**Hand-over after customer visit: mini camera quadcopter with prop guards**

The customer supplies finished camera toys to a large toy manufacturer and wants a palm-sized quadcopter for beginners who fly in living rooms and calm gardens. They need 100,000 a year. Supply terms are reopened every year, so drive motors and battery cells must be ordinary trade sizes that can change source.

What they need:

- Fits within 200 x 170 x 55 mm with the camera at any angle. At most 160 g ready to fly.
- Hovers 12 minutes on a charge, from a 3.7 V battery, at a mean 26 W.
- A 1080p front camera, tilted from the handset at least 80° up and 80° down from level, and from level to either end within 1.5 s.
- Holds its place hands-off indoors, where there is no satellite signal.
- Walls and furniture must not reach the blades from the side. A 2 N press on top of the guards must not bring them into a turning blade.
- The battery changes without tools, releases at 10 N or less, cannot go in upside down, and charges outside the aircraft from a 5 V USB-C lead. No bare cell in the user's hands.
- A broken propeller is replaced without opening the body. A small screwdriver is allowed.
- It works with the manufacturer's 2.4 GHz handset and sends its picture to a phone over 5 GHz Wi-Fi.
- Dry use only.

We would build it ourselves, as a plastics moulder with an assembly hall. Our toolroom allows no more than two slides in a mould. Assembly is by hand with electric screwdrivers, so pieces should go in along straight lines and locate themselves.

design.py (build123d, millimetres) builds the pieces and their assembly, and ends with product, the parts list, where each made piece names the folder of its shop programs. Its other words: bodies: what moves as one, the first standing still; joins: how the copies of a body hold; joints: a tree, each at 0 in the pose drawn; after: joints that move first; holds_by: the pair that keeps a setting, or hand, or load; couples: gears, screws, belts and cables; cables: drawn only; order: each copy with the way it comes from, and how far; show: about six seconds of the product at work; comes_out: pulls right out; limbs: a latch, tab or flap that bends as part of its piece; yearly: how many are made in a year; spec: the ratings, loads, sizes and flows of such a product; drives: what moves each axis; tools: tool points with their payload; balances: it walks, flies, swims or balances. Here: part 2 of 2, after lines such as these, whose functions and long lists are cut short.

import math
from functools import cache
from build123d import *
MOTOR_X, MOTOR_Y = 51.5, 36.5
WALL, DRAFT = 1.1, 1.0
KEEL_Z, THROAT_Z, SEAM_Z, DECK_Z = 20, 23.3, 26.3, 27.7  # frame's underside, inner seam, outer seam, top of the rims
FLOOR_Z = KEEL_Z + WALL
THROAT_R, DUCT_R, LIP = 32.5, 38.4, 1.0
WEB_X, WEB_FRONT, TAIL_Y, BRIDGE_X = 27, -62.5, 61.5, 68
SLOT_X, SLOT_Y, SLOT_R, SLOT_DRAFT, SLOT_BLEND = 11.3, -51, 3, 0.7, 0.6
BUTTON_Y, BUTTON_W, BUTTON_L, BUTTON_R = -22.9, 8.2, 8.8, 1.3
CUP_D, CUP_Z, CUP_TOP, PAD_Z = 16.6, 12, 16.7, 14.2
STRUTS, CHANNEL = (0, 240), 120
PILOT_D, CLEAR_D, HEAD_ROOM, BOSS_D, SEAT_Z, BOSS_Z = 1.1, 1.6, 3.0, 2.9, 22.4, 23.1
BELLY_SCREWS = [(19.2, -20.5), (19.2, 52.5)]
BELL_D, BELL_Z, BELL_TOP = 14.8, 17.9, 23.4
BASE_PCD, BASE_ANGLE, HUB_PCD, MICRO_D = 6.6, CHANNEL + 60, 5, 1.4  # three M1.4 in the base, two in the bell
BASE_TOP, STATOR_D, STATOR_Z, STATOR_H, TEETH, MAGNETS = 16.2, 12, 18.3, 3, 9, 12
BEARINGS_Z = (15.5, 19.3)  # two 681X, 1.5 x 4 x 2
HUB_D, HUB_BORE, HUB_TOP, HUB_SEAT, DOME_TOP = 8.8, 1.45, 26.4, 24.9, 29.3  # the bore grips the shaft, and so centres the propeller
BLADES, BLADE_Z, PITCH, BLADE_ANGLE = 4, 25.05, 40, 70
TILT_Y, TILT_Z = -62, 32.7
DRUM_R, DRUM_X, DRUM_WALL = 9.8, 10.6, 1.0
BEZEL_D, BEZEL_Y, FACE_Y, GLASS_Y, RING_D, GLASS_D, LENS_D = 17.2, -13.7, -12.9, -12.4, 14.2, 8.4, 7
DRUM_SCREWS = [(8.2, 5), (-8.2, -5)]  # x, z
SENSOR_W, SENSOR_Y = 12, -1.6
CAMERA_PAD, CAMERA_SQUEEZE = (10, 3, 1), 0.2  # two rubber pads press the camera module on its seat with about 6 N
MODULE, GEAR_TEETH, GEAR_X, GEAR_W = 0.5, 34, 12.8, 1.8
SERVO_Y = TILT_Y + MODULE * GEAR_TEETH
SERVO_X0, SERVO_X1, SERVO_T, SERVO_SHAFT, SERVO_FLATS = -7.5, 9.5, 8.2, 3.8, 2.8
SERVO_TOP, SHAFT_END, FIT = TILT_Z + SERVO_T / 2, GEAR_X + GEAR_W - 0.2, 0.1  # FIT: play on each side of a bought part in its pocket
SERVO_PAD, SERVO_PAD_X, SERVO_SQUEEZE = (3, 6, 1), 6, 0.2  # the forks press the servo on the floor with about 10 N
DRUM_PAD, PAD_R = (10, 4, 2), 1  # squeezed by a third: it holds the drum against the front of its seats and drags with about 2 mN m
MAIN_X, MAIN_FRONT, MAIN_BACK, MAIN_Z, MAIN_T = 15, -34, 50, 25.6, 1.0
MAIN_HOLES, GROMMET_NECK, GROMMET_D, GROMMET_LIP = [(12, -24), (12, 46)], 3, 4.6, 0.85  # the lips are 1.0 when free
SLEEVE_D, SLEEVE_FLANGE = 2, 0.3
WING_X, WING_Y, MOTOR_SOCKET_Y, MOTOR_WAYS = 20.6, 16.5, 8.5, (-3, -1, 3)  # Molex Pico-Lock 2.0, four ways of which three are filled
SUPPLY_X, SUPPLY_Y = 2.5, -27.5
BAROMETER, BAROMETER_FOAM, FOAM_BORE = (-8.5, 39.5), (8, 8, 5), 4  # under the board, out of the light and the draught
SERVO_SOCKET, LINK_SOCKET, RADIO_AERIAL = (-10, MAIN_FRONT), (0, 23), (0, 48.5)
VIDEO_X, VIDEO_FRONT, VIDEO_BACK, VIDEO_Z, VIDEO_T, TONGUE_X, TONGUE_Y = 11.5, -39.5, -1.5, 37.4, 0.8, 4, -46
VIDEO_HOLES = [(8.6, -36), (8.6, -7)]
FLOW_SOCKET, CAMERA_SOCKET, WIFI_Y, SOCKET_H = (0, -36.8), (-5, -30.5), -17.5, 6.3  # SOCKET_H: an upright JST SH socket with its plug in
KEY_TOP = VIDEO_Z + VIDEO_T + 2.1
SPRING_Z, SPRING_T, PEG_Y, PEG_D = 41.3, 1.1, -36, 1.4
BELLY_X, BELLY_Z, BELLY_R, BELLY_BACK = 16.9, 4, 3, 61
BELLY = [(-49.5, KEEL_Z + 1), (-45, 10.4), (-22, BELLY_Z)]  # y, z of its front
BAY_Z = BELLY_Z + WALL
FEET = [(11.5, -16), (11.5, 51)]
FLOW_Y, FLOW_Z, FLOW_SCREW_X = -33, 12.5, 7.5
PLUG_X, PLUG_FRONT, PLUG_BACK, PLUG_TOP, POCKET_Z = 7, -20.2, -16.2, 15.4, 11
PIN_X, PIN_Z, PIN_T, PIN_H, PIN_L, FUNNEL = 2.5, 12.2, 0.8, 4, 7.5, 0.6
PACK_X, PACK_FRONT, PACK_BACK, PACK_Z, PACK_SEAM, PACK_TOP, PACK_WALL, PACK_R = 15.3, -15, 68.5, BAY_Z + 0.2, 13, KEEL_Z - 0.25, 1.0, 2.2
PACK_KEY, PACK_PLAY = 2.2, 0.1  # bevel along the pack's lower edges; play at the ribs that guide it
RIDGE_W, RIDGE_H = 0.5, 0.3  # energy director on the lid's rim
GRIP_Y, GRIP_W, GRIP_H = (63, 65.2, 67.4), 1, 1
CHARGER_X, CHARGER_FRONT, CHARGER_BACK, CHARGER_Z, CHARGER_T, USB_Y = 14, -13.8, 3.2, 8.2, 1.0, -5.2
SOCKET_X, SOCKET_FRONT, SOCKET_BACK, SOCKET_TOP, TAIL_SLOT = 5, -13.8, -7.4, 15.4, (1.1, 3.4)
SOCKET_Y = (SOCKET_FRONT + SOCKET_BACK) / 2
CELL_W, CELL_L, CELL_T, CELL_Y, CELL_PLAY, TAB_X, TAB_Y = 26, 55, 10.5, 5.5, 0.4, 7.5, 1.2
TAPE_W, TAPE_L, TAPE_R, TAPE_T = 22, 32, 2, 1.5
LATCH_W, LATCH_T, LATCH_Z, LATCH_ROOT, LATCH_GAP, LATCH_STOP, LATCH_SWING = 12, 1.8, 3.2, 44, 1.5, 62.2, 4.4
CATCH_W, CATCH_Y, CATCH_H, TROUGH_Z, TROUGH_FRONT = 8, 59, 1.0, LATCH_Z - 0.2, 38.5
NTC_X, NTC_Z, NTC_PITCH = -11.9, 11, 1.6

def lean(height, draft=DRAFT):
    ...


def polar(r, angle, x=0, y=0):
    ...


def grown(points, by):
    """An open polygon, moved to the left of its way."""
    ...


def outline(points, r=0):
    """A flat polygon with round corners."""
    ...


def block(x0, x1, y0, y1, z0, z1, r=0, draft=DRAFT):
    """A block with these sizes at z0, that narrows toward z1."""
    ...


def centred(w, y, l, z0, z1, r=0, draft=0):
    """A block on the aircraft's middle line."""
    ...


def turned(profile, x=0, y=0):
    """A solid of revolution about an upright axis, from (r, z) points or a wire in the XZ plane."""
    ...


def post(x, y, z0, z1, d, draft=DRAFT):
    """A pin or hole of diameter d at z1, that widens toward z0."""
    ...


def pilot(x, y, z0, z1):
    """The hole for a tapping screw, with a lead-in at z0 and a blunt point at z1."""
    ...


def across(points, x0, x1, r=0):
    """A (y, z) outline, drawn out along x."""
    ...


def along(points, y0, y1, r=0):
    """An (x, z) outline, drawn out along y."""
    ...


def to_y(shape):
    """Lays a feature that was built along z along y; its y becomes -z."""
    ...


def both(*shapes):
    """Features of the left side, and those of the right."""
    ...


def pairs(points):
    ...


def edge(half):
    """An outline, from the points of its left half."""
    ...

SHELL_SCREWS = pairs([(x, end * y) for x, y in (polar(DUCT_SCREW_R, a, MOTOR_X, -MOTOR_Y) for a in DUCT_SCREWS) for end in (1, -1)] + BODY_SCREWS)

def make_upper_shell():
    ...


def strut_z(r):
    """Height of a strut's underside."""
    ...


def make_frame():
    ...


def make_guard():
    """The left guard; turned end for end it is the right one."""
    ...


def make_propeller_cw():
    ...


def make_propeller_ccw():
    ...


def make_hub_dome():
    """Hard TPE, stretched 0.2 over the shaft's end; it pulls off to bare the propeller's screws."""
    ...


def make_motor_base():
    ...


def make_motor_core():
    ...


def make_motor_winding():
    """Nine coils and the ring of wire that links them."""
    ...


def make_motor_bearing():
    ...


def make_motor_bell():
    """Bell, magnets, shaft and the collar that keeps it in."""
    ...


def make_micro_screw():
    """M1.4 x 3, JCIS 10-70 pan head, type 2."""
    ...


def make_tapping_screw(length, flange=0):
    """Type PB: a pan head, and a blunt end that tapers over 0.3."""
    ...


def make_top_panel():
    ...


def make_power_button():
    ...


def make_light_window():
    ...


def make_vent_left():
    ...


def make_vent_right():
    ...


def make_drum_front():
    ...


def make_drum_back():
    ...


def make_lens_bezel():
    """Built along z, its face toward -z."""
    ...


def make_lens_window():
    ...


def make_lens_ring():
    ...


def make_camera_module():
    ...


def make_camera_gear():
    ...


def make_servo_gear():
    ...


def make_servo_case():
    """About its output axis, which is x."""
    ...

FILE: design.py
def make_servo_output():
    """Along z, from the gear's face."""
    with BuildPart() as output:
        add([post(0, 0, SERVO_X1 - 1.95 - GEAR_X, 0, 4, 0), post(0, 0, 0, SHAFT_END - GEAR_X, SERVO_SHAFT, 0) & centred(10, 0, SERVO_FLATS, -1, 3)])
        add(pilot(0, 0, SHAFT_END - GEAR_X, SHAFT_END - GEAR_X - 3.8), mode=Mode.SUBTRACT)
    return output.part


def pad(width, length, thickness):
    """Cut from self-adhesive sheet"""
    with BuildPart() as piece:
        with BuildSketch():
            RectangleRounded(width, length, PAD_R)
        extrude(amount=thickness)
    return piece.part


def make_servo_pad():
    return pad(*SERVO_PAD)


def make_camera_pad():
    return pad(*CAMERA_PAD)


def make_drum_pad():
    return pad(*DRUM_PAD)


# ---- Boards and what they carry


def board(points, thickness, holes, d):
    with BuildPart() as pcb:
        with BuildSketch():
            Polygon(*points, align=None)
            with Locations(*holes):
                Circle(d / 2, mode=Mode.SUBTRACT)
        extrude(amount=thickness)
    return pcb.part


MAIN_EDGE = edge([(MAIN_X - 2, MAIN_FRONT), (MAIN_X, MAIN_FRONT + 2), (MAIN_X, -WING_Y - 3), (WING_X, -WING_Y), (WING_X, WING_Y), (MAIN_X, WING_Y + 3),
                  (MAIN_X, MAIN_BACK - 1), (MAIN_X - 1, MAIN_BACK)])
VIDEO_EDGE = edge([(TONGUE_X, TONGUE_Y), (TONGUE_X, VIDEO_FRONT - 1), (TONGUE_X + 1, VIDEO_FRONT), (VIDEO_X, VIDEO_FRONT), (VIDEO_X, VIDEO_BACK - 1), (VIDEO_X - 1, VIDEO_BACK)])
CHARGER_EDGE = edge([(CHARGER_X - 0.8, CHARGER_FRONT), (CHARGER_X, CHARGER_FRONT + 0.8), (CHARGER_X, CHARGER_BACK)])


def make_main_board():
    return board(MAIN_EDGE, MAIN_T, pairs(MAIN_HOLES), GROMMET_NECK)


def make_video_board():
    return board(VIDEO_EDGE, VIDEO_T, pairs(VIDEO_HOLES), CLEAR_D)


def make_battery_board():
    with BuildPart() as pcb:
        with BuildSketch():
            Polygon(*CHARGER_EDGE, align=None)
            with Locations(*pairs([(PIN_X, SOCKET_Y)])):
                SlotOverall(TAIL_SLOT[1], TAIL_SLOT[0], rotation=90, mode=Mode.SUBTRACT)
        extrude(amount=CHARGER_T)
    return pcb.part


def make_barometer_foam():
    """It closes a chamber round the sensor, between board and floor; its open cells let the still air's pressure through."""
    with BuildPart() as foam:
        add(pad(*BAROMETER_FOAM))
        Hole(FOAM_BORE / 2)
    return foam.part


def make_grommet():
    r, neck, top = GROMMET_D / 2, GROMMET_NECK / 2, MAIN_T + GROMMET_LIP
    with BuildPart() as grommet:
        add(turned([(SLEEVE_D / 2, -GROMMET_LIP), (r, -GROMMET_LIP), (r, 0), (neck, 0), (neck, MAIN_T), (r, MAIN_T), (r, top), (SLEEVE_D / 2, top)]))
    return grommet.part


def make_sleeve():
    """The screw clamps this, so that the grommet keeps its spring."""
    r, top = SLEEVE_D / 2, MAIN_T + GROMMET_LIP
    with BuildPart() as sleeve:
        add(turned([(0.75, -GROMMET_LIP), (r, -GROMMET_LIP), (r, top), (2.1, top), (2.1, top + SLEEVE_FLANGE), (0.75, top + SLEEVE_FLANGE)]))
    return sleeve.part


def make_flow_camera():
    with BuildPart() as camera:
        add([centred(2 * FLOW_SCREW_X + 4, 0, 11, 0, 0.8, 1), centred(7.6, 0, 7.6, -2, 0), post(0, 0, -2, -4.2, 6, 0), centred(6, -3.2, 4, 0.8, 3.6)])
        with Locations(*pairs([(FLOW_SCREW_X, 0)])):
            Hole(CLEAR_D / 2)
    return camera.part


# ---- Belly and battery


@cache
def belly_body(wall=0.0):
    back = BELLY_BACK + (3 if wall else 0)
    side = grown([*BELLY, (back, BELLY_Z)], wall)
    with BuildPart() as body:
        add(block(wall - BELLY_X, BELLY_X - wall, -60, 70, KEEL_Z + (0.5 if wall else 0), 0))
        add(across([*side, (back - lean(side[0][1] - side[-1][1]), side[0][1])], -20, 20), mode=Mode.INTERSECT)
        fillet([e for e in body.edges() if e.center().Z < KEEL_Z - 0.1 and e.center().Y < back - 1], BELLY_R - wall)
    return body.part


def trough(wall=0.0):
    """The belly's floor drops here to take the battery's latch; this is the room in it, or a body that is wall larger."""
    x, back = LATCH_W / 2 + 0.3 + wall, BELLY_BACK + 3 * (wall < WALL)
    return block(-x, x, TROUGH_FRONT - wall, back, TROUGH_Z - wall, BAY_Z + 0.2 if wall < WALL else BELLY_Z + 0.5, draft=-1 if wall < WALL else 0)


def key_bevel(play, y0, y1, x1, z0):
    """What lies outside the bevel along the pack's lower left edge, as far as x1 and z0."""
    reach = PACK_X - PACK_KEY - PACK_Z + play * math.sqrt(2)
    return along([(reach + z0, z0), (x1, z0), (x1, x1 - reach)], y0, y1)


@cache
def make_belly_cover():
    with BuildPart() as belly:
        add(belly_body())
        add(both(*(block(BELLY_X - 0.8, x + 2.2, y - 2.4, y + 2.4, KEEL_Z, KEEL_Z - WALL, 0.7, 0) for x, y in BELLY_SCREWS)))
        add(trough(WALL))
        add([belly_body(WALL), trough()], mode=Mode.SUBTRACT)
        add([post(x, y, BELLY_Z + 0.5, 0, 4.4, 8) for x, y in pairs(FEET)])
        add([post(x, y, BAY_Z + 0.1, WALL, 2.3, 8) for x, y in pairs(FEET)], mode=Mode.SUBTRACT)
        add([post(x, y, KEEL_Z - 2, KEEL_Z, CLEAR_D, 0) for x, y in pairs(BELLY_SCREWS)], mode=Mode.SUBTRACT)
        # Wedges at the mouth refuse a pack that is upside down; tapered ribs centre its nose before the blades meet
        add(both(key_bevel(PACK_PLAY, BELLY_BACK - 6, BELLY_BACK - 0.6, BELLY_X - WALL, BAY_Z - 0.3) & belly_body(WALL / 4)))
        x = BELLY_X - WALL + 0.2
        ribs = [outline([(face, PACK_FRONT + 2, z), (x, PACK_FRONT + 2, z), (x, PACK_FRONT + 24, z), (face, PACK_FRONT + 12, z)])
                for z in (BAY_Z + 1, PACK_SEAM + 1) for face in [PACK_X + PACK_PLAY + lean(z - PACK_SEAM)]]
        add(both(Solid.make_loft([f.outer_wire() for f in ribs], ruled=True)))
        # Flow camera
        add([post(x, y, 6, FLOW_Z, BOSS_D + 0.2) & belly_body(WALL / 2) for x, y in pairs([(FLOW_SCREW_X, FLOW_Y)])])
        add([post(0, FLOW_Y, 4, 11, 7, 0), *(pilot(x, y, FLOW_Z, FLOW_Z - 3.7) for x, y in pairs([(FLOW_SCREW_X, FLOW_Y)]))], mode=Mode.SUBTRACT)
        # Air inlets for the boards, cooling slots under the battery, and the window that the latch drops into
        with GridLocations(3.4, 0, 7, 1):
            add(centred(1.5, -41, 5, BELLY_Z, 13, 0.7), mode=Mode.SUBTRACT)
        with GridLocations(3.4, 23, 6, 2):
            add(centred(1.5, 14, 19, BELLY_Z - 1, BAY_Z + 0.1, 0.7), mode=Mode.SUBTRACT)
        add(centred(CATCH_W + 1, CATCH_Y + PACK_PLAY - 2.75, 5.5, TROUGH_Z - 2, TROUGH_Z + 0.1, 0.4), mode=Mode.SUBTRACT)
    return belly.part


def pack_half(z1, wall=0.0):
    """The battery's case, from its seam to z1."""
    way = math.copysign(1, z1 - PACK_SEAM)
    return block(wall - PACK_X, PACK_X - wall, PACK_FRONT + wall, PACK_BACK - wall, PACK_SEAM - way * 0.1 * bool(wall), z1 - way * wall, PACK_R - wall)


def blade_notches(way):
    """Ways for the plug's blades, in the tray (way -1) or the lid (1)."""
    half = PIN_T / 2 + FUNNEL + 0.1
    return both(block(PIN_X - half, PIN_X + half, PACK_FRONT - 1, PACK_FRONT + 1.15, PIN_Z + way * (PIN_H / 2 + FUNNEL), PACK_SEAM - way * 0.5, draft=-0.6))


def usb_notch():
    return block(PACK_X - 1.3, PACK_X + 1, USB_Y - 4.8, USB_Y + 4.8, CHARGER_Z + CHARGER_T - 0.2, PACK_SEAM + 0.2, draft=-0.6)


def tray_body(wall=0.0):
    """The tray's outside, or the room that is wall smaller."""
    body = pack_half(PACK_Z, wall)
    body = body.chamfer(1.2 - wall / 2, None, body.faces().sort_by(Axis.Z)[0].edges())
    return body - both(key_bevel(-wall, PACK_FRONT - 1, PACK_BACK + 1, PACK_X + 1, PACK_Z - 1))


def latch_room(wall=0.0, back=PACK_BACK + 1):
    """The gap over the latch, which a slide forms; it is higher behind the stop, where the tab moves most."""
    x, low, roof = LATCH_W / 2 + 1 + wall, LATCH_Z + LATCH_T, LATCH_Z + LATCH_T + LATCH_GAP + wall
    side = [(LATCH_ROOT - wall, low + 0.25), (back, low), (back, roof + 1.3), (LATCH_STOP + 1 - wall / 2, roof + 1.2), (LATCH_STOP - wall / 2, roof), (LATCH_ROOT - wall, roof - 0.2)]
    return across(side, -x - 1, x + 1) & to_y(block(-x, x, -20, 0, LATCH_ROOT - wall, back, draft=-0.6))


def side_grips(z1):
    return both(*(block(PACK_X - 0.6, PACK_X + GRIP_H, y - GRIP_W / 2 - 0.1, y + GRIP_W / 2 + 0.1, PACK_SEAM, z1) for y in GRIP_Y[:-1]))


@cache
def make_battery_tray():
    floor, tip = PACK_Z + PACK_WALL, GRIP_Y[-1] + GRIP_W / 2
    with BuildPart() as tray:
        add(tray_body())
        add(tray_body(PACK_WALL) - latch_room(PACK_WALL), mode=Mode.SUBTRACT)
        # Ribs under the board, behind it, and behind the cell
        ribs = [centred(2 * PACK_X, y, 1, floor - 0.2, CHARGER_Z) for y in (CHARGER_FRONT + 0.2, CHARGER_BACK - 0.3)]
        ribs += [centred(2 * PACK_X, CHARGER_BACK + 0.6, 1, floor - 0.2, CHARGER_Z + CHARGER_T), centred(2 * PACK_X, LATCH_STOP - 0.5, 1.1, floor - 0.2, PACK_SEAM - 2, draft=0.6)]
        add([rib & tray_body(PACK_WALL / 2) for rib in ribs])
        # Ribs that centre the cell; they rise past the seam and locate the lid
        x0, x1 = CELL_W / 2 + CELL_PLAY, PACK_X - PACK_WALL - 0.05
        rib = [(x0 - 0.07, floor + 0.6), (x1 + 0.4, floor + 1.9), (x1 + 0.4, PACK_SEAM), (x1, PACK_SEAM), (x1 - 0.02, PACK_SEAM + 0.9), (x1 - 0.2, PACK_SEAM + 1.4), (x0 + 0.15, PACK_SEAM + 1.4), (x0, PACK_SEAM + 0.9)]
        add(both(*(along(rib, y - 0.6, y + 0.6) for y in (CELL_Y + CELL_L * share for share in (0.15, 0.5, 0.85)))))
        # Latch: a tongue under the floor, its barb, and the ribbed tab behind the belly
        add(across([(LATCH_ROOT - 4.5, PACK_Z + 0.1), (LATCH_ROOT - 1, LATCH_Z), (tip, LATCH_Z), (tip, PACK_Z + 0.1)], -LATCH_W / 2, LATCH_W / 2))
        add(latch_room(), mode=Mode.SUBTRACT)
        add(across([(CATCH_Y - 4.5, LATCH_Z), (CATCH_Y - 0.8, LATCH_Z - CATCH_H), (CATCH_Y, LATCH_Z - CATCH_H), (CATCH_Y, LATCH_Z)], -CATCH_W / 2, CATCH_W / 2))
        add([centred(LATCH_W, y, GRIP_W, LATCH_Z, LATCH_Z - 0.7 * GRIP_H) for y in GRIP_Y] + side_grips(PACK_Z + PACK_KEY + 0.8))
        add([*blade_notches(-1), usb_notch()], mode=Mode.SUBTRACT)
    return tray.part


@cache
def make_battery_lid():
    with BuildPart() as lid:
        add(pack_half(PACK_TOP))
        chamfer(lid.faces().sort_by(Axis.Z)[-1].edges(), 0.5)
        room = pack_half(PACK_TOP, PACK_WALL)
        add(room.chamfer(0.4, None, room.faces().sort_by(Axis.Z)[-1].edges()), mode=Mode.SUBTRACT)
        # Tabs at both ends, clear of the cell, locate it in the tray; posts hold the board and the socket down
        for end, way in ((PACK_FRONT, 1), (PACK_BACK, -1)):
            y = end + way * (PACK_WALL + 0.1)
            tab = [(y - way * 0.4, PACK_TOP - 0.6), (y - way * 0.4, PACK_SEAM), (y, PACK_SEAM), (y, PACK_SEAM - 0.7), (y + way * 0.35, PACK_SEAM - 1.2), (y + way * 0.9, PACK_SEAM - 1.2), (y + way, PACK_TOP - 0.6)]
            add(both(across(tab, 9, 10.2)))
        add([post(x, y, PACK_TOP - 0.6, CHARGER_Z + CHARGER_T + 2 * FIT, 1.4, 0.6) for x, y in ((11.8, CHARGER_BACK - 1.4), (-12, SOCKET_Y))])
        add([post(x, y, PACK_TOP - 0.6, SOCKET_TOP + 2 * FIT, 1.4, 0.6) for x, y in pairs([(PIN_X, SOCKET_Y)])])
        # Ribs that keep the pack from lifting off its latch, and those that the fingers grip
        top = KEEL_Z - PACK_PLAY
        add(both(across([(LATCH_ROOT - 4, PACK_TOP - 0.05), (LATCH_ROOT, top), (TAIL_Y, top), (TAIL_Y, PACK_TOP - 0.05)], 10, 11.5)))
        add([centred(18, y, GRIP_W, PACK_TOP - 0.1, PACK_TOP + GRIP_H) for y in GRIP_Y] + side_grips(PACK_TOP - 1))
        # Energy director, which melts into the tray's rim
        ridge = [block(inward - PACK_X, PACK_X - inward, PACK_FRONT + inward, PACK_BACK - inward, PACK_SEAM, PACK_SEAM - RIDGE_H, PACK_R - inward, draft)
                 for inward, draft in (((PACK_WALL - RIDGE_W) / 2, 35), ((PACK_WALL + RIDGE_W) / 2, -35))]
        add(ridge[0] - ridge[1] - usb_notch())
        add(blade_notches(1), mode=Mode.SUBTRACT)
    return lid.part


def make_cell():
    with BuildPart() as cell:
        Box(CELL_W, CELL_L, CELL_T, align=(Align.CENTER, Align.MIN, Align.MIN))
        fillet(cell.edges().filter_by(Axis.Y), 2)
    return cell.part


def make_thermistor():
    with BuildPart() as thermistor:
        Box(3, 0.6, 4, align=(Align.CENTER, Align.MAX, Align.MIN))
    return thermistor.part


def make_cell_tape():
    with BuildPart() as tape:
        with BuildSketch():
            RectangleRounded(TAPE_W, TAPE_L, TAPE_R)
        extrude(amount=TAPE_T)
    return tape.part


def make_battery_plug():
    tip = PLUG_BACK + PIN_L
    with BuildPart() as plug:
        add(block(-PLUG_X, PLUG_X, PLUG_FRONT, PLUG_BACK, BAY_Z, PLUG_TOP, draft=0))
        with BuildSketch(Plane.XY.offset(PIN_Z)):
            with GridLocations(2 * PIN_X, 0, 2, 1):
                Polygon(*edge([(PIN_T / 2, PLUG_BACK), (PIN_T / 2, tip - 0.8), (0.15, tip)]), align=None)
        extrude(amount=PIN_H / 2, both=True)
    return plug.part


def make_battery_socket():
    """It stands on the battery's board, with two solder tails; its slots have funnels."""
    half = PIN_T / 2 + 0.02
    with BuildPart() as socket:
        add(block(-SOCKET_X, SOCKET_X, SOCKET_FRONT, SOCKET_BACK, CHARGER_Z + CHARGER_T, SOCKET_TOP, draft=0))
        with Locations(*pairs([(PIN_X, SOCKET_Y)])):
            add(centred(PIN_T, 0, TAIL_SLOT[1] - 1, CHARGER_Z - 0.8, CHARGER_Z + CHARGER_T))
        with BuildSketch(Plane.XY.offset(PIN_Z)):
            with GridLocations(2 * PIN_X, 0, 2, 1):
                Polygon(*edge([(half + FUNNEL, SOCKET_FRONT), (half, SOCKET_FRONT + 1), (half, SOCKET_BACK - 0.9)]), align=None)
        extrude(amount=PIN_H / 2 + 0.45, both=True, mode=Mode.SUBTRACT)
    return socket.part


# Rotors: x, y, the way of the channel, and the hand (1 turns clockwise from above)
ROTORS = {"front left": (MOTOR_X, -MOTOR_Y, CHANNEL, 1), "front right": (-MOTOR_X, -MOTOR_Y, 180 - CHANNEL, -1),
          "rear right": (-MOTOR_X, MOTOR_Y, 180 + CHANNEL, 1), "rear left": (MOTOR_X, MOTOR_Y, -CHANNEL, -1)}

if __name__ == "__main__":
    stators = [Location((x, y, 0), a) for x, y, a, hand in ROTORS.values()]
    rotors = [Location((x, y, 0), BLADE_ANGLE) for x, y, a, hand in ROTORS.values()]
    tilt, up, gear_side = Pos(0, TILT_Y, TILT_Z), Rot(180, 0, 0), Rot(0, 90, 0)
    servo_shaft = Pos(GEAR_X, SERVO_Y, TILT_Z) * gear_side * Rot(0, 0, 180 / GEAR_TEETH)
    base, core, winding, bearing, bell = make_motor_base(), make_motor_core(), make_motor_winding(), make_motor_bearing(), make_motor_bell()
    dome, grommet, sleeve, micro_screw, servo_pad, camera_pad = make_hub_dome(), make_grommet(), make_sleeve(), make_micro_screw(), make_servo_pad(), make_camera_pad()
    short_screw, screw, long_screw, gear_screw = make_tapping_screw(3.5), make_tapping_screw(4), make_tapping_screw(6), make_tapping_screw(3.5, 5)
    assembly = Compound(children=[
        Location() * make_frame(),  # Frame-1
        Location() * make_upper_shell(),  # Upper shell-1
        Location() * make_belly_cover(),  # Belly cover-1
        *[Rot(0, 0, a) * make_guard() for a in (0, 180)],  # Guard
        Location() * make_top_panel(),  # Top panel-1
        Location() * make_power_button(),  # Power button-1
        Location() * make_light_window(),  # Light window-1
        Location() * make_vent_left(),  # Vent left-1
        Location() * make_vent_right(),  # Vent right-1
        *[place * base for place in stators],  # Motor base

        *[place * core for place in stators],  # Motor core
        *[place * winding for place in stators],  # Motor winding
        *[place * Pos(0, 0, z) * bearing for place in stators for z in BEARINGS_Z],  # Motor bearing
        *[place * bell for place in rotors],  # Motor bell
        *[place * Pos(0, 0, BELL_TOP) * make_propeller_cw() for place in rotors[0::2]],  # Propeller CW
        *[place * Pos(0, 0, BELL_TOP) * make_propeller_ccw() for place in rotors[1::2]],  # Propeller CCW
        *[place * Pos(0, 0, HUB_TOP) * dome for place in rotors],  # Hub dome
        *[place * Pos(*polar(BASE_PCD / 2, a), PAD_Z - WALL) * up * micro_screw for place in stators for a in (60, 180, 300)],  # Motor screw
        *[place * Pos(*polar(HUB_PCD / 2, a), HUB_SEAT) * micro_screw for place in rotors for a in (45, 225)],  # Propeller screw
        tilt * make_drum_front(),  # Drum front-1
        tilt * make_drum_back(),  # Drum back-1
        tilt * make_camera_module(),  # Camera module-1
        *[tilt * Pos(0, SENSOR_Y, side * (SENSOR_W - CAMERA_PAD[1]) / 2) * Rot(-90, 0, 0) * camera_pad for side in (1, -1)],  # Camera pad
        tilt * Rot(-90, 0, 0) * make_lens_bezel(),  # Lens bezel-1
        tilt * Pos(0, GLASS_Y, 0) * Rot(90, 0, 0) * make_lens_window(),  # Lens window-1
        tilt * Pos(0, FACE_Y, 0) * Rot(90, 0, 0) * make_lens_ring(),  # Lens ring-1
        *[tilt * Pos(x, 1, z) * Rot(-90, 0, 0) * screw for x, z in DRUM_SCREWS],  # Drum screw
        tilt * Pos(GEAR_X, 0, 0) * gear_side * make_camera_gear(),  # Camera gear-1
        servo_shaft * make_servo_gear(),  # Servo gear-1
        *[Pos(GEAR_X + GEAR_W, y, TILT_Z) * gear_side * gear_screw for y in (TILT_Y, SERVO_Y)],  # Gear screw
        servo_shaft * make_servo_output(),  # Servo output-1
        Pos(0, SERVO_Y, TILT_Z) * make_servo_case(),  # Servo case-1
        *[Pos(x, y, SERVO_TOP) * servo_pad for x, y in pairs([(SERVO_PAD_X, SERVO_Y)])],  # Servo pad
        Pos(0, SLOT_Y + lean(TILT_Z - SEAM_Z, SLOT_DRAFT), TILT_Z) * Rot(90 - SLOT_DRAFT, 0, 0) * make_drum_pad(),  # Drum pad-1
        Pos(*BAROMETER, FLOOR_Z) * make_barometer_foam(),  # Barometer foam-1
        Pos(0, 0, MAIN_Z) * make_main_board(),  # Main board-1
        *[Pos(x, y, MAIN_Z) * grommet for x, y in pairs(MAIN_HOLES)],  # Grommet
        *[Pos(x, y, MAIN_Z) * sleeve for x, y in pairs(MAIN_HOLES)],  # Sleeve
        *[Pos(x, y, MAIN_Z + MAIN_T + GROMMET_LIP + SLEEVE_FLANGE) * long_screw for x, y in pairs(MAIN_HOLES)],  # Main board screw
        Pos(0, 0, VIDEO_Z) * make_video_board(),  # Video board-1
        *[Pos(x, y, VIDEO_Z) * up * screw for x, y in pairs(VIDEO_HOLES)],  # Video board screw
        *[Pos(x, y, SEAT_Z) * up * short_screw for x, y in SHELL_SCREWS],  # Shell screw
        *[Pos(x, y, KEEL_Z - WALL) * up * screw for x, y in pairs(BELLY_SCREWS)],  # Belly screw
        Pos(0, FLOW_Y, FLOW_Z) * make_flow_camera(),  # Flow camera-1
        *[Pos(x, y, FLOW_Z + 0.8) * screw for x, y in pairs([(FLOW_SCREW_X, FLOW_Y)])],  # Flow camera screw
        Location() * make_battery_plug(),  # Battery plug-1
        Location() * make_battery_tray(),  # Battery tray-1
        Location() * make_battery_lid(),  # Battery lid-1
        Pos(0, 0, CHARGER_Z) * make_battery_board(),  # Battery board-1
        Location() * make_battery_socket(),  # Battery socket-1
        Pos(0, CELL_Y + 18, PACK_Z + PACK_WALL) * make_cell_tape(),  # Cell tape-1
        Pos(0, CELL_Y, PACK_Z + PACK_WALL + TAPE_T) * make_cell(),  # Cell-1
        Pos(NTC_X + 1, CELL_Y, NTC_Z) * make_thermistor(),  # Thermistor-1
    ])

WHITE, BLACK = "#e9e9e7 plastic", "#141516 plastic"
MOTOR = "brushless outrunner motor 1203, 8000 rpm/V, 3.7 V 6 A, shaft 1.5, with 26 AWG leads and plug"
SERVO = "micro servo 2 g, 3.7 V, 180 deg, 0.02 N m, with gearbox and potentiometer"
MICRO_SCREW = {"bought": "pan head screw M1.4x3 with locking patch, JCIS 10-70 type 2", "material": "steel", "finish": "blackened steel", "grams": 0.05,
               "threads": [{"male": True, "d": MICRO_D, "pitch": 0.3, "from": [0, 0, 0], "to": [0, 0, -3]}]}


def made(name, material, finish, **more):
    return {name: {"folder": name.lower().replace(" ", "_"), "material": material, "finish": finish, **more}}


def tapping(length, head="pan head", grams=0.07):
    return {"bought": f"{head} thread-forming screw for plastics, type PB, 1.4x{length}", "material": "steel", "finish": "blackened steel", "grams": grams,
            "threads": [{"male": True, "d": 1.4, "pitch": -0.5, "from": [0, 0, 0], "to": [0, 0, -length]}]}


def tapped(pcd, angles, z0, z1):
    return [{"male": False, "d": MICRO_D, "pitch": 0.3, "from": [*polar(pcd / 2, a), z0], "to": [*polar(pcd / 2, a), z1]} for a in angles]


PIECES = {
    **made("Frame", "ABS", WHITE), **made("Upper shell", "ABS", WHITE), **made("Belly cover", "ABS", WHITE), **made("Guard", "PC", WHITE),
    **made("Top panel", "ABS", WHITE), **made("Power button", "ABS", "#4b4d50 plastic"), **made("Light window", "PC", "#f3f3f1 plastic"),
    **made("Vent left", "ABS", BLACK), **made("Vent right", "ABS", BLACK),
    **made("Propeller CW", "PA6", "#44484c plastic"), **made("Propeller CCW", "PA6", "#44484c plastic"), **made("Hub dome", "TPE", BLACK),
    **made("Drum front", "ABS", BLACK), **made("Drum back", "ABS", BLACK), **made("Lens bezel", "ABS", BLACK),
    **made("Lens window", "PC", "clear"), **made("Lens ring", "aluminium 5052-H32", "aluminium"),
    **made("Camera gear", "acetal (POM)", "white plastic"), **made("Servo gear", "PA6", "#e6dfc8 plastic"),
    **made("Main board", "FR4", "green plastic"), **made("Video board", "FR4", "green plastic"), **made("Battery board", "FR4", "green plastic"),
    **made("Battery tray", "ABS", WHITE), **made("Battery lid", "ABS", WHITE), **made("Cell tape", "foam", "black foam"),
    **made("Servo pad", "rubber EPDM", "black rubber"), **made("Drum pad", "foam", "black foam"), **made("Barometer foam", "foam", "black foam"),
    **made("Camera pad", "rubber EPDM", "black rubber"),
    "Motor base": {"bought": MOTOR, "material": "aluminium", "finish": "#1c1c1c paint", "grams": 0.8, "threads": tapped(BASE_PCD, (60, 180, 300), PAD_Z, BASE_TOP)},
    "Motor core": {"bought": MOTOR, "material": "steel", "finish": "blackened steel", "grams": 0.9},
    "Motor winding": {"bought": MOTOR, "material": "copper", "finish": "copper", "grams": 0.8},
    "Motor bearing": {"bought": MOTOR, "material": "steel", "finish": "steel", "grams": 0.1},
    "Motor bell": {"bought": MOTOR, "material": "steel", "finish": "stainless steel", "grams": 2.2, "threads": tapped(HUB_PCD, (45, 225), BELL_TOP, STATOR_Z + STATOR_H + 0.5)},
    "Servo case": {"bought": SERVO, "material": "plastic", "finish": "#23304a plastic", "grams": 2.1},
    "Servo output": {"bought": SERVO, "material": "plastic", "finish": "white plastic", "grams": 0.1},
    "Camera module": {"bought": "MIPI CSI-2 camera module 1080p with M7 lens, 3.3 V 0.4 W", "material": "plastic", "finish": "#1d3a33 plastic", "grams": 1.5},
    "Flow camera": {"bought": "optical flow camera module, serial, 3.3 V 0.1 W", "material": "plastic", "finish": BLACK, "grams": 1},
    "Cell": {"bought": "lithium polymer pouch cell 102655, 3.7 V 1500 mAh 25C", "material": "lithium polymer", "finish": "aluminium", "grams": 31},
    "Battery plug": {"bought": "blade battery connector, 2 poles, 30 A, plug with 18 AWG leads", "material": "nylon", "finish": BLACK, "grams": 1.6},
    "Battery socket": {"bought": "blade battery connector, 2 poles, 30 A, board socket", "material": "nylon", "finish": BLACK, "grams": 0.9},
    "Grommet": {"bought": "silicone damping grommet for a 3 mm hole, bore 2", "material": "silicone", "finish": "#3a6fc4 rubber", "grams": 0.04},
    "Sleeve": {"bought": "flanged brass spacer sleeve 1.5 x 2 x 2.7", "material": "brass", "finish": "brass", "grams": 0.06},
    "Thermistor": {"bought": "film NTC thermistor 100k, B 4100, with leads", "material": "plastic", "finish": "#b8862b plastic", "grams": 0.02},
    "Motor screw": MICRO_SCREW, "Propeller screw": MICRO_SCREW,
    "Gear screw": tapping(3.5, "washer head (5)", 0.1), "Shell screw": tapping(3.5), "Main board screw": tapping(6, grams=0.09),
    **{f"{name} screw": tapping(4) for name in ("Belly", "Drum", "Video board", "Flow camera")},
}


def copies(name, first, last):
    return [f"{name}-{k}" for k in range(first, last + 1)]


def put(what, way, travel):
    return {"put": [what] if isinstance(what, str) else what, "from": way, "travel": travel}


def motor(k):
    return [f"Motor {part}-{k}" for part in ("base", "core", "winding", "bell")] + copies("Motor bearing", 2 * k - 1, 2 * k)


def cable(d, colour, *points):
    """Points are (x, y, z, direction), on the frame unless they begin with another body."""
    return {"d": d, "finish": f"{colour} rubber", "through": [[p[0] if isinstance(p[0], str) else "frame", list(p[-4:-1]), list(p[-1])] for p in points]}


def motor_lead(sx, sy, k):
    """Lead k of the motor in that quarter: along the channel, through the duct's wall, and in a loose bow to its way in the main board's socket."""
    def in_channel(r):
        x, y = polar(0.93 * (k - 1), CHANNEL + 90, *polar(r, CHANNEL, MOTOR_X, -MOTOR_Y))
        return x, y, strut_z(r) + WALL + 0.52, (*polar(1, CHANNEL), 0.235)
    way = sorted(-MOTOR_SOCKET_Y + sx * sy * y for y in MOTOR_WAYS)[2 - k]
    points = [in_channel(6.9), in_channel(20), in_channel(THROAT_R), (30.5, -1.6 - 1.1 * k, FLOOR_Z + 1.6, (-1, 0, 0.35)),
              (25.5, way + 1.4, MAIN_Z + 0.6, (-1, -0.9, 0.6)), (WING_X + 1, way, MAIN_TOP + 1, RIGHT)]
    return cable(0.9, ("black", "red", "yellow")[k], *((sx * x, sy * y, z, (sx * w[0], sy * w[1], w[2])) for x, y, z, w in points))


UP, DOWN, LEFT, RIGHT, AFT, FORE = (0, 0, 1), (0, 0, -1), (1, 0, 0), (-1, 0, 0), (0, 1, 0), (0, -1, 0)
PROPELLERS = ["Propeller CW-1", "Propeller CCW-1", "Propeller CW-2", "Propeller CCW-2"]
CAMERA = ["Drum front-1", "Drum back-1", "Camera module-1", "Lens bezel-1", "Lens window-1", "Lens ring-1", "Camera gear-1", "Gear screw-1", *copies("Drum screw", 1, 2),
          *copies("Camera pad", 1, 2)]
BATTERY = ["Battery tray-1", "Battery lid-1", "Battery board-1", "Battery socket-1", "Cell tape-1", "Cell-1", "Thermistor-1"]
MAIN_TOP, RPM, POLES = MAIN_Z + MAIN_T, 20800, ((1, "red"), (-1, "black"))
# y, z and direction of the battery plug's leads, which loop round the main board's front edge, under the cameras' plugs, and so leave it free on its grommets
LOOP_Y, LOOP_Z, LOOP_R = MAIN_FRONT + 2.3, 22.8, 5.7
SUPPLY_LOOP = [(PLUG_FRONT, PIN_Z, FORE), (-26, 14.6, (0, -1, 1)), (LOOP_Y, LOOP_Z - LOOP_R, FORE), (LOOP_Y - LOOP_R, LOOP_Z, UP), (LOOP_Y, LOOP_Z + LOOP_R, AFT), (SUPPLY_Y, MAIN_TOP, (0, 0.9, -1))]
PLUG_Z, RUN_Z = VIDEO_Z - SOCKET_H, MAIN_TOP + 1.7  # the cameras' leads leave their plugs here, and run aft over the main board's parts

product = {
    "name": "Ducted camera quadcopter",
    "yearly": 100000,
    "pieces": PIECES,
    "bodies": {"frame": ["Frame-1"], "camera": CAMERA, "servo shaft": ["Servo output-1", "Servo gear-1", "Gear screw-2"], "battery": BATTERY,
               **{f"{name} rotor": [f"Motor bell-{k}", PROPELLERS[k - 1], f"Hub dome-{k}", *copies("Propeller screw", 2 * k - 1, 2 * k)] for k, name in enumerate(ROTORS, 1)}},
    "joins": [["Guard-1", "Upper shell-1", "snap"], ["Guard-2", "Upper shell-1", "snap"],
              *([f"{piece}-1", "Upper shell-1", "glue"] for piece in ("Top panel", "Light window", "Vent left", "Vent right")),
              *([f"Hub dome-{k}", f"Motor bell-{k}", "press"] for k in range(1, 5)),
              ["Lens bezel-1", "Drum front-1", "glue"], ["Lens window-1", "Lens bezel-1", "glue"], ["Lens ring-1", "Lens bezel-1", "glue"],
              *([propeller, f"Motor bell-{k}", "press"] for k, propeller in enumerate(PROPELLERS, 1)),
              ["Servo pad-1", "Servo case-1", "glue"], ["Servo pad-2", "Servo case-1", "glue"], ["Drum pad-1", "Upper shell-1", "glue"], ["Barometer foam-1", "Frame-1", "glue"],
              *([name, "Camera module-1", "glue"] for name in copies("Camera pad", 1, 2)),
              ["Battery lid-1", "Battery tray-1", "weld"],  # ultrasonic
              ["Battery socket-1", "Battery board-1", "solder"], ["Cell tape-1", "Battery tray-1", "glue"], ["Cell-1", "Cell tape-1", "glue"],
              ["Thermistor-1", "Cell-1", "glue"]],  # it is taped to the cell's end
    "joints": [*({"name": name, "type": "hinge", "on": "frame", "moves": f"{name} rotor", "at": [x, y, BELL_Z], "axis": [0, 0, -hand]} for name, (x, y, a, hand) in ROTORS.items()),
               {"name": "tilt", "type": "hinge", "on": "frame", "moves": "camera", "at": [0, TILT_Y, TILT_Z], "axis": RIGHT, "range": [-90, 90]},
               {"name": "servo", "type": "hinge", "on": "frame", "moves": "servo shaft", "at": [GEAR_X, SERVO_Y, TILT_Z], "axis": RIGHT},
               {"name": "battery", "type": "slide", "on": "frame", "moves": "battery", "at": [0, PACK_BACK, PACK_SEAM], "axis": AFT, "range": [0, 80], "comes_out": True,
                "after": {"latch": LATCH_SWING}, "holds_by": ["Battery tray-1", "Belly cover-1"]}],
    "couples": [{"follows": "servo", "drive": "tilt", "ratio": -1, "between": ["Servo gear-1", "Camera gear-1"]}],  # it is the servo that turns the drum
    "limbs": [{"name": "latch", "of": "Battery tray-1", "box": [[-LATCH_W / 2 - 0.3, LATCH_ROOT + 0.1, LATCH_Z - 2], [LATCH_W / 2 + 0.3, PACK_BACK, PACK_Z + 0.3]],
               "at": [0, LATCH_ROOT, LATCH_Z + LATCH_T / 2], "axis": LEFT, "range": [0, LATCH_SWING]},
              {"name": "power key", "of": "Power button-1", "box": [[-6, PEG_Y + 2, KEY_TOP - 0.2], [6, BUTTON_Y + 6, 47]], "at": [0, PEG_Y + 2, SPRING_Z + SPRING_T / 2], "axis": RIGHT, "range": [0, 2.9]}],
    # A rotor hovers at 15,300 rpm on 2.7 mN m. Full throttle gives 1.8 times the weight on a full cell, 1.4 times on a nearly spent one.
    "drives": [*({"joint": name, "by": [f"Motor winding-{k}", f"Motor bell-{k}"], "rated": 0.004, "peak": 0.0067, "speed": 6 * RPM} for k, name in enumerate(ROTORS, 1)),
               {"joint": "tilt", "by": ["Servo case-1", "Servo output-1"], "rated": 0.008, "peak": 0.018, "speed": 90}],
    "tools": [{"on": "Lens bezel-1", "at": [0, TILT_Y + BEZEL_Y, TILT_Z], "payload_kg": 0}],
    "balances": True,
    #   The guard in the pack opens at about 40 A, on a short and under 2.4 V; in flight the cell stays over 2.9 V, and the processor lands it on low volts.
    #   VON for the four bridges and VCTL for all else: VBAT behind the main switch, which the key's own controller works. Switched off, the aircraft draws a few microamps.
    #   +3V0 from VCTL, 0.1 A: processor, inertial sensor, barometer, 2.4 GHz control radio, tail lights.
    #   VSW: VCTL behind a 2 A fuse, for the servo and the video board. +3V3 from a buck-boost converter there, 2 A from 2.5 V up: 5 GHz Wi-Fi and cameras, 0.5 A.
    #   +5V: USB, 1 A, to the battery's own charger, with its thermistor. The battery is slid out to be charged.
    # Motors: a six-MOSFET bridge each (6 A), three 26 AWG leads and a keyed plug; position from the back EMF, whose loss shuts a jammed motor off. Servo: main board, three leads.
    # Front camera: video board, eight-core MIPI lead through the right trunnion. Flow camera: video board, serial lead through the frame's floor.
    # Power key and status light: video board, six-core link to the main board. A touch of the key or the handset's stop ends the throttle signals;
    #   held for a second, the key opens the main switch whatever the processor does.
    # The three leads to the video board lie in loops, so that the upper shell lifts far enough to unplug them.
    "cables": [*(motor_lead(sx, sy, k) for sx in (1, -1) for sy in (1, -1) for k in range(3)),
               *(cable(1.9, colour, *((side * SUPPLY_X, *p) for p in SUPPLY_LOOP)) for side, colour in POLES),
               *(cable(0.6, colour, (SERVO_X0, SERVO_Y + 0.7 * k, 28, RIGHT), (k - 11.5, SERVO_Y + 4.5, 28, AFT), (SERVO_SOCKET[0] + k, SERVO_SOCKET[1], MAIN_TOP + 1.4, AFT))
                 for k, colour in ((-1, "brown"), (0, "red"), (1, "orange"))),
               cable(1.2, "black", ("camera", -5, TILT_Y + SENSOR_Y, TILT_Z, (-1, 0.7, 0)), ("camera", -DRUM_X + 1, TILT_Y, TILT_Z, RIGHT), (-12, TILT_Y, TILT_Z, RIGHT),
                     (-15.2, TILT_Y - 3.2, TILT_Z, FORE), (-15, TILT_Y - 6.4, TILT_Z + 3.2, UP), (-14.6, TILT_Y - 3.2, TILT_Z + 6.4, AFT), (-14.8, -47, 33.5, (0, 1, -0.2)), (-14, -28, 31.2, AFT),
                     (-12, -14, 30.2, AFT), (-8.5, -10.5, 30, LEFT), (CAMERA_SOCKET[0], -14, 29.7, FORE), (CAMERA_SOCKET[0], CAMERA_SOCKET[1] + 3.6, RUN_Z, FORE), (*CAMERA_SOCKET, PLUG_Z, (0, -0.25, 1))),
               cable(1, "grey", (0, FLOW_Y - 3.4, FLOW_Z + 3.6, UP), (0, FLOW_Y - 2.6, 19.7, (0, 0.25, 1)), (3.5, FLOW_Y - 2.1, 23.2, LEFT), (7, FLOW_Y - 2.1, 26.7, UP), (7.5, -30, 30.8, AFT), (7.5, -14, 30.5, AFT),
                     (3.75, -10.2, 30, RIGHT), (0, -14, 29.7, FORE), (0, FLOW_SOCKET[1] + 3.6, RUN_Z, FORE), (*FLOW_SOCKET, PLUG_Z, (0, -0.25, 1))),
               cable(1.2, "white", (0, VIDEO_BACK, VIDEO_Z - 1.4, AFT), (-8, 18, 34.6, AFT), (-8, 33, 33.6, AFT), (-4, 37, 34.2, LEFT), (0, 33, 35.6, (0, -1, 0.25)),
                     (0, LINK_SOCKET[1] + 3.6, MAIN_TOP + SOCKET_H + 3.6, FORE), (*LINK_SOCKET, MAIN_TOP + SOCKET_H, DOWN)),
               cable(0.8, "grey", (*RADIO_AERIAL, MAIN_TOP, UP), (-4, RADIO_AERIAL[1], MAIN_TOP + 4, RIGHT), (-8, 52, 30, AFT), (-4, 55.5, 29.5, LEFT), (10, 55.5, 29.5, LEFT)),
               cable(0.8, "black", (5, WIFI_Y + 4, VIDEO_Z - 2.9, LEFT), (9, WIFI_Y + 4, VIDEO_Z - 2.9, LEFT), (12.5, WIFI_Y, 34.5, FORE), (12.5, WIFI_Y - 14, 34.5, FORE)),
               *(cable(0.3, "yellow", ("battery", NTC_X + 1 + dx, CELL_Y - 0.6, NTC_Z + 0.5, FORE), ("battery", NTC_X + dx, TAB_Y, CHARGER_Z + CHARGER_T, DOWN)) for dx in (-NTC_PITCH / 2, NTC_PITCH / 2)),
               *(cable(0.3, colour, ("battery", side * TAB_X, CELL_Y, 12.8, FORE), ("battery", side * TAB_X, TAB_Y, CHARGER_Z + CHARGER_T, DOWN)) for side, colour in POLES)],  # the cell's flat tabs, 4 wide
    "order": [{"put": ["Frame-1"]},
              *(put(motor(k), UP, 20) for k in range(1, 5)), put(copies("Motor screw", 1, 12), DOWN, 6),
              put("Barometer foam-1", UP, 8),
              # The battery plug's leads are soldered in on the bench; the plug passes the floor's opening ahead of the board. The motors are plugged in once the board is screwed down.
              {"group": "main board", "steps": [{"put": ["Main board-1"]}, put(copies("Grommet", 1, 4), UP, 4), put(copies("Sleeve", 1, 4), UP, 4)]},
              put("@main board", UP, 15), put(copies("Main board screw", 1, 4), UP, 8),
              put(["Servo case-1", "Servo output-1"], UP, 15), put(copies("Servo pad", 1, 2), UP, 5),
              {"group": "camera", "steps": [{"put": ["Drum front-1"]}, put("Camera module-1", AFT, 16), put(copies("Camera pad", 1, 2), AFT, 5),
                                            put("Drum back-1", AFT, 8), put(copies("Drum screw", 1, 2), AFT, 14),
                                            put("Lens bezel-1", FORE, 5), put("Lens window-1", FORE, 3), put("Lens ring-1", FORE, 3), put("Camera gear-1", LEFT, 4),
                                            put("Gear screw-1", LEFT, 5)]},
              put("@camera", UP, 25), {"put": ["Servo gear-1"], "path": [[2.1, 0, 0], [0, 0, 25]]}, put("Gear screw-2", LEFT, 5),
              put("Battery plug-1", DOWN, 6),
              {"group": "belly", "steps": [{"put": ["Belly cover-1"]}, put("Flow camera-1", UP, 14), put(copies("Flow camera screw", 1, 2), UP, 12)]},
              put("@belly", DOWN, 12), put(copies("Belly screw", 1, 4), DOWN, 20),
              {"group": "canopy", "steps": [{"put": ["Upper shell-1"]}, put("Drum pad-1", FORE, 25), put("Top panel-1", UP, 4), put("Light window-1", DOWN, 26), put("Power button-1", DOWN, 26),
                                            put("Vent left-1", LEFT, 8), put("Vent right-1", RIGHT, 8),
                                            put("Video board-1", DOWN, 20), put(copies("Video board screw", 1, 4), DOWN, 22)]},
              put("@canopy", UP, 25), put(copies("Shell screw", 1, len(SHELL_SCREWS)), DOWN, 8),
              put(PROPELLERS, UP, 12), put(copies("Propeller screw", 1, 8), UP, 8), put(copies("Hub dome", 1, 4), UP, 5), put(["Guard-1", "Guard-2"], UP, 12),
              {"group": "cell", "steps": [{"put": ["Cell-1"]}, put("Thermistor-1", FORE, 4)]},
              {"group": "charger", "steps": [{"put": ["Battery board-1"]}, put("Battery socket-1", UP, 4)]},
              {"group": "pack", "steps": [{"put": ["Battery tray-1"]}, put("Cell tape-1", UP, 10), put("@charger", UP, 10), put("@cell", UP, 8), put("Battery lid-1", UP, 12)]},
              put("@pack", AFT, 85)],
    "show": [{"move": {name: 540 for name in ROTORS}, "seconds": 1},
             {"move": {"tilt": 90, **{name: 1620 for name in ROTORS}}, "seconds": 1.5, "steady": True},
             {"move": {"tilt": -90, **{name: 3420 for name in ROTORS}}, "seconds": 2.5, "steady": True},
             {"move": {"tilt": 0, **{name: 4320 for name in ROTORS}}, "seconds": 1.3, "steady": True}],
    "spec": {"size": [180, 151, 46], "grams": 140, "volts": 3.7, "watts": 26, "run_hours": 0.2},
}
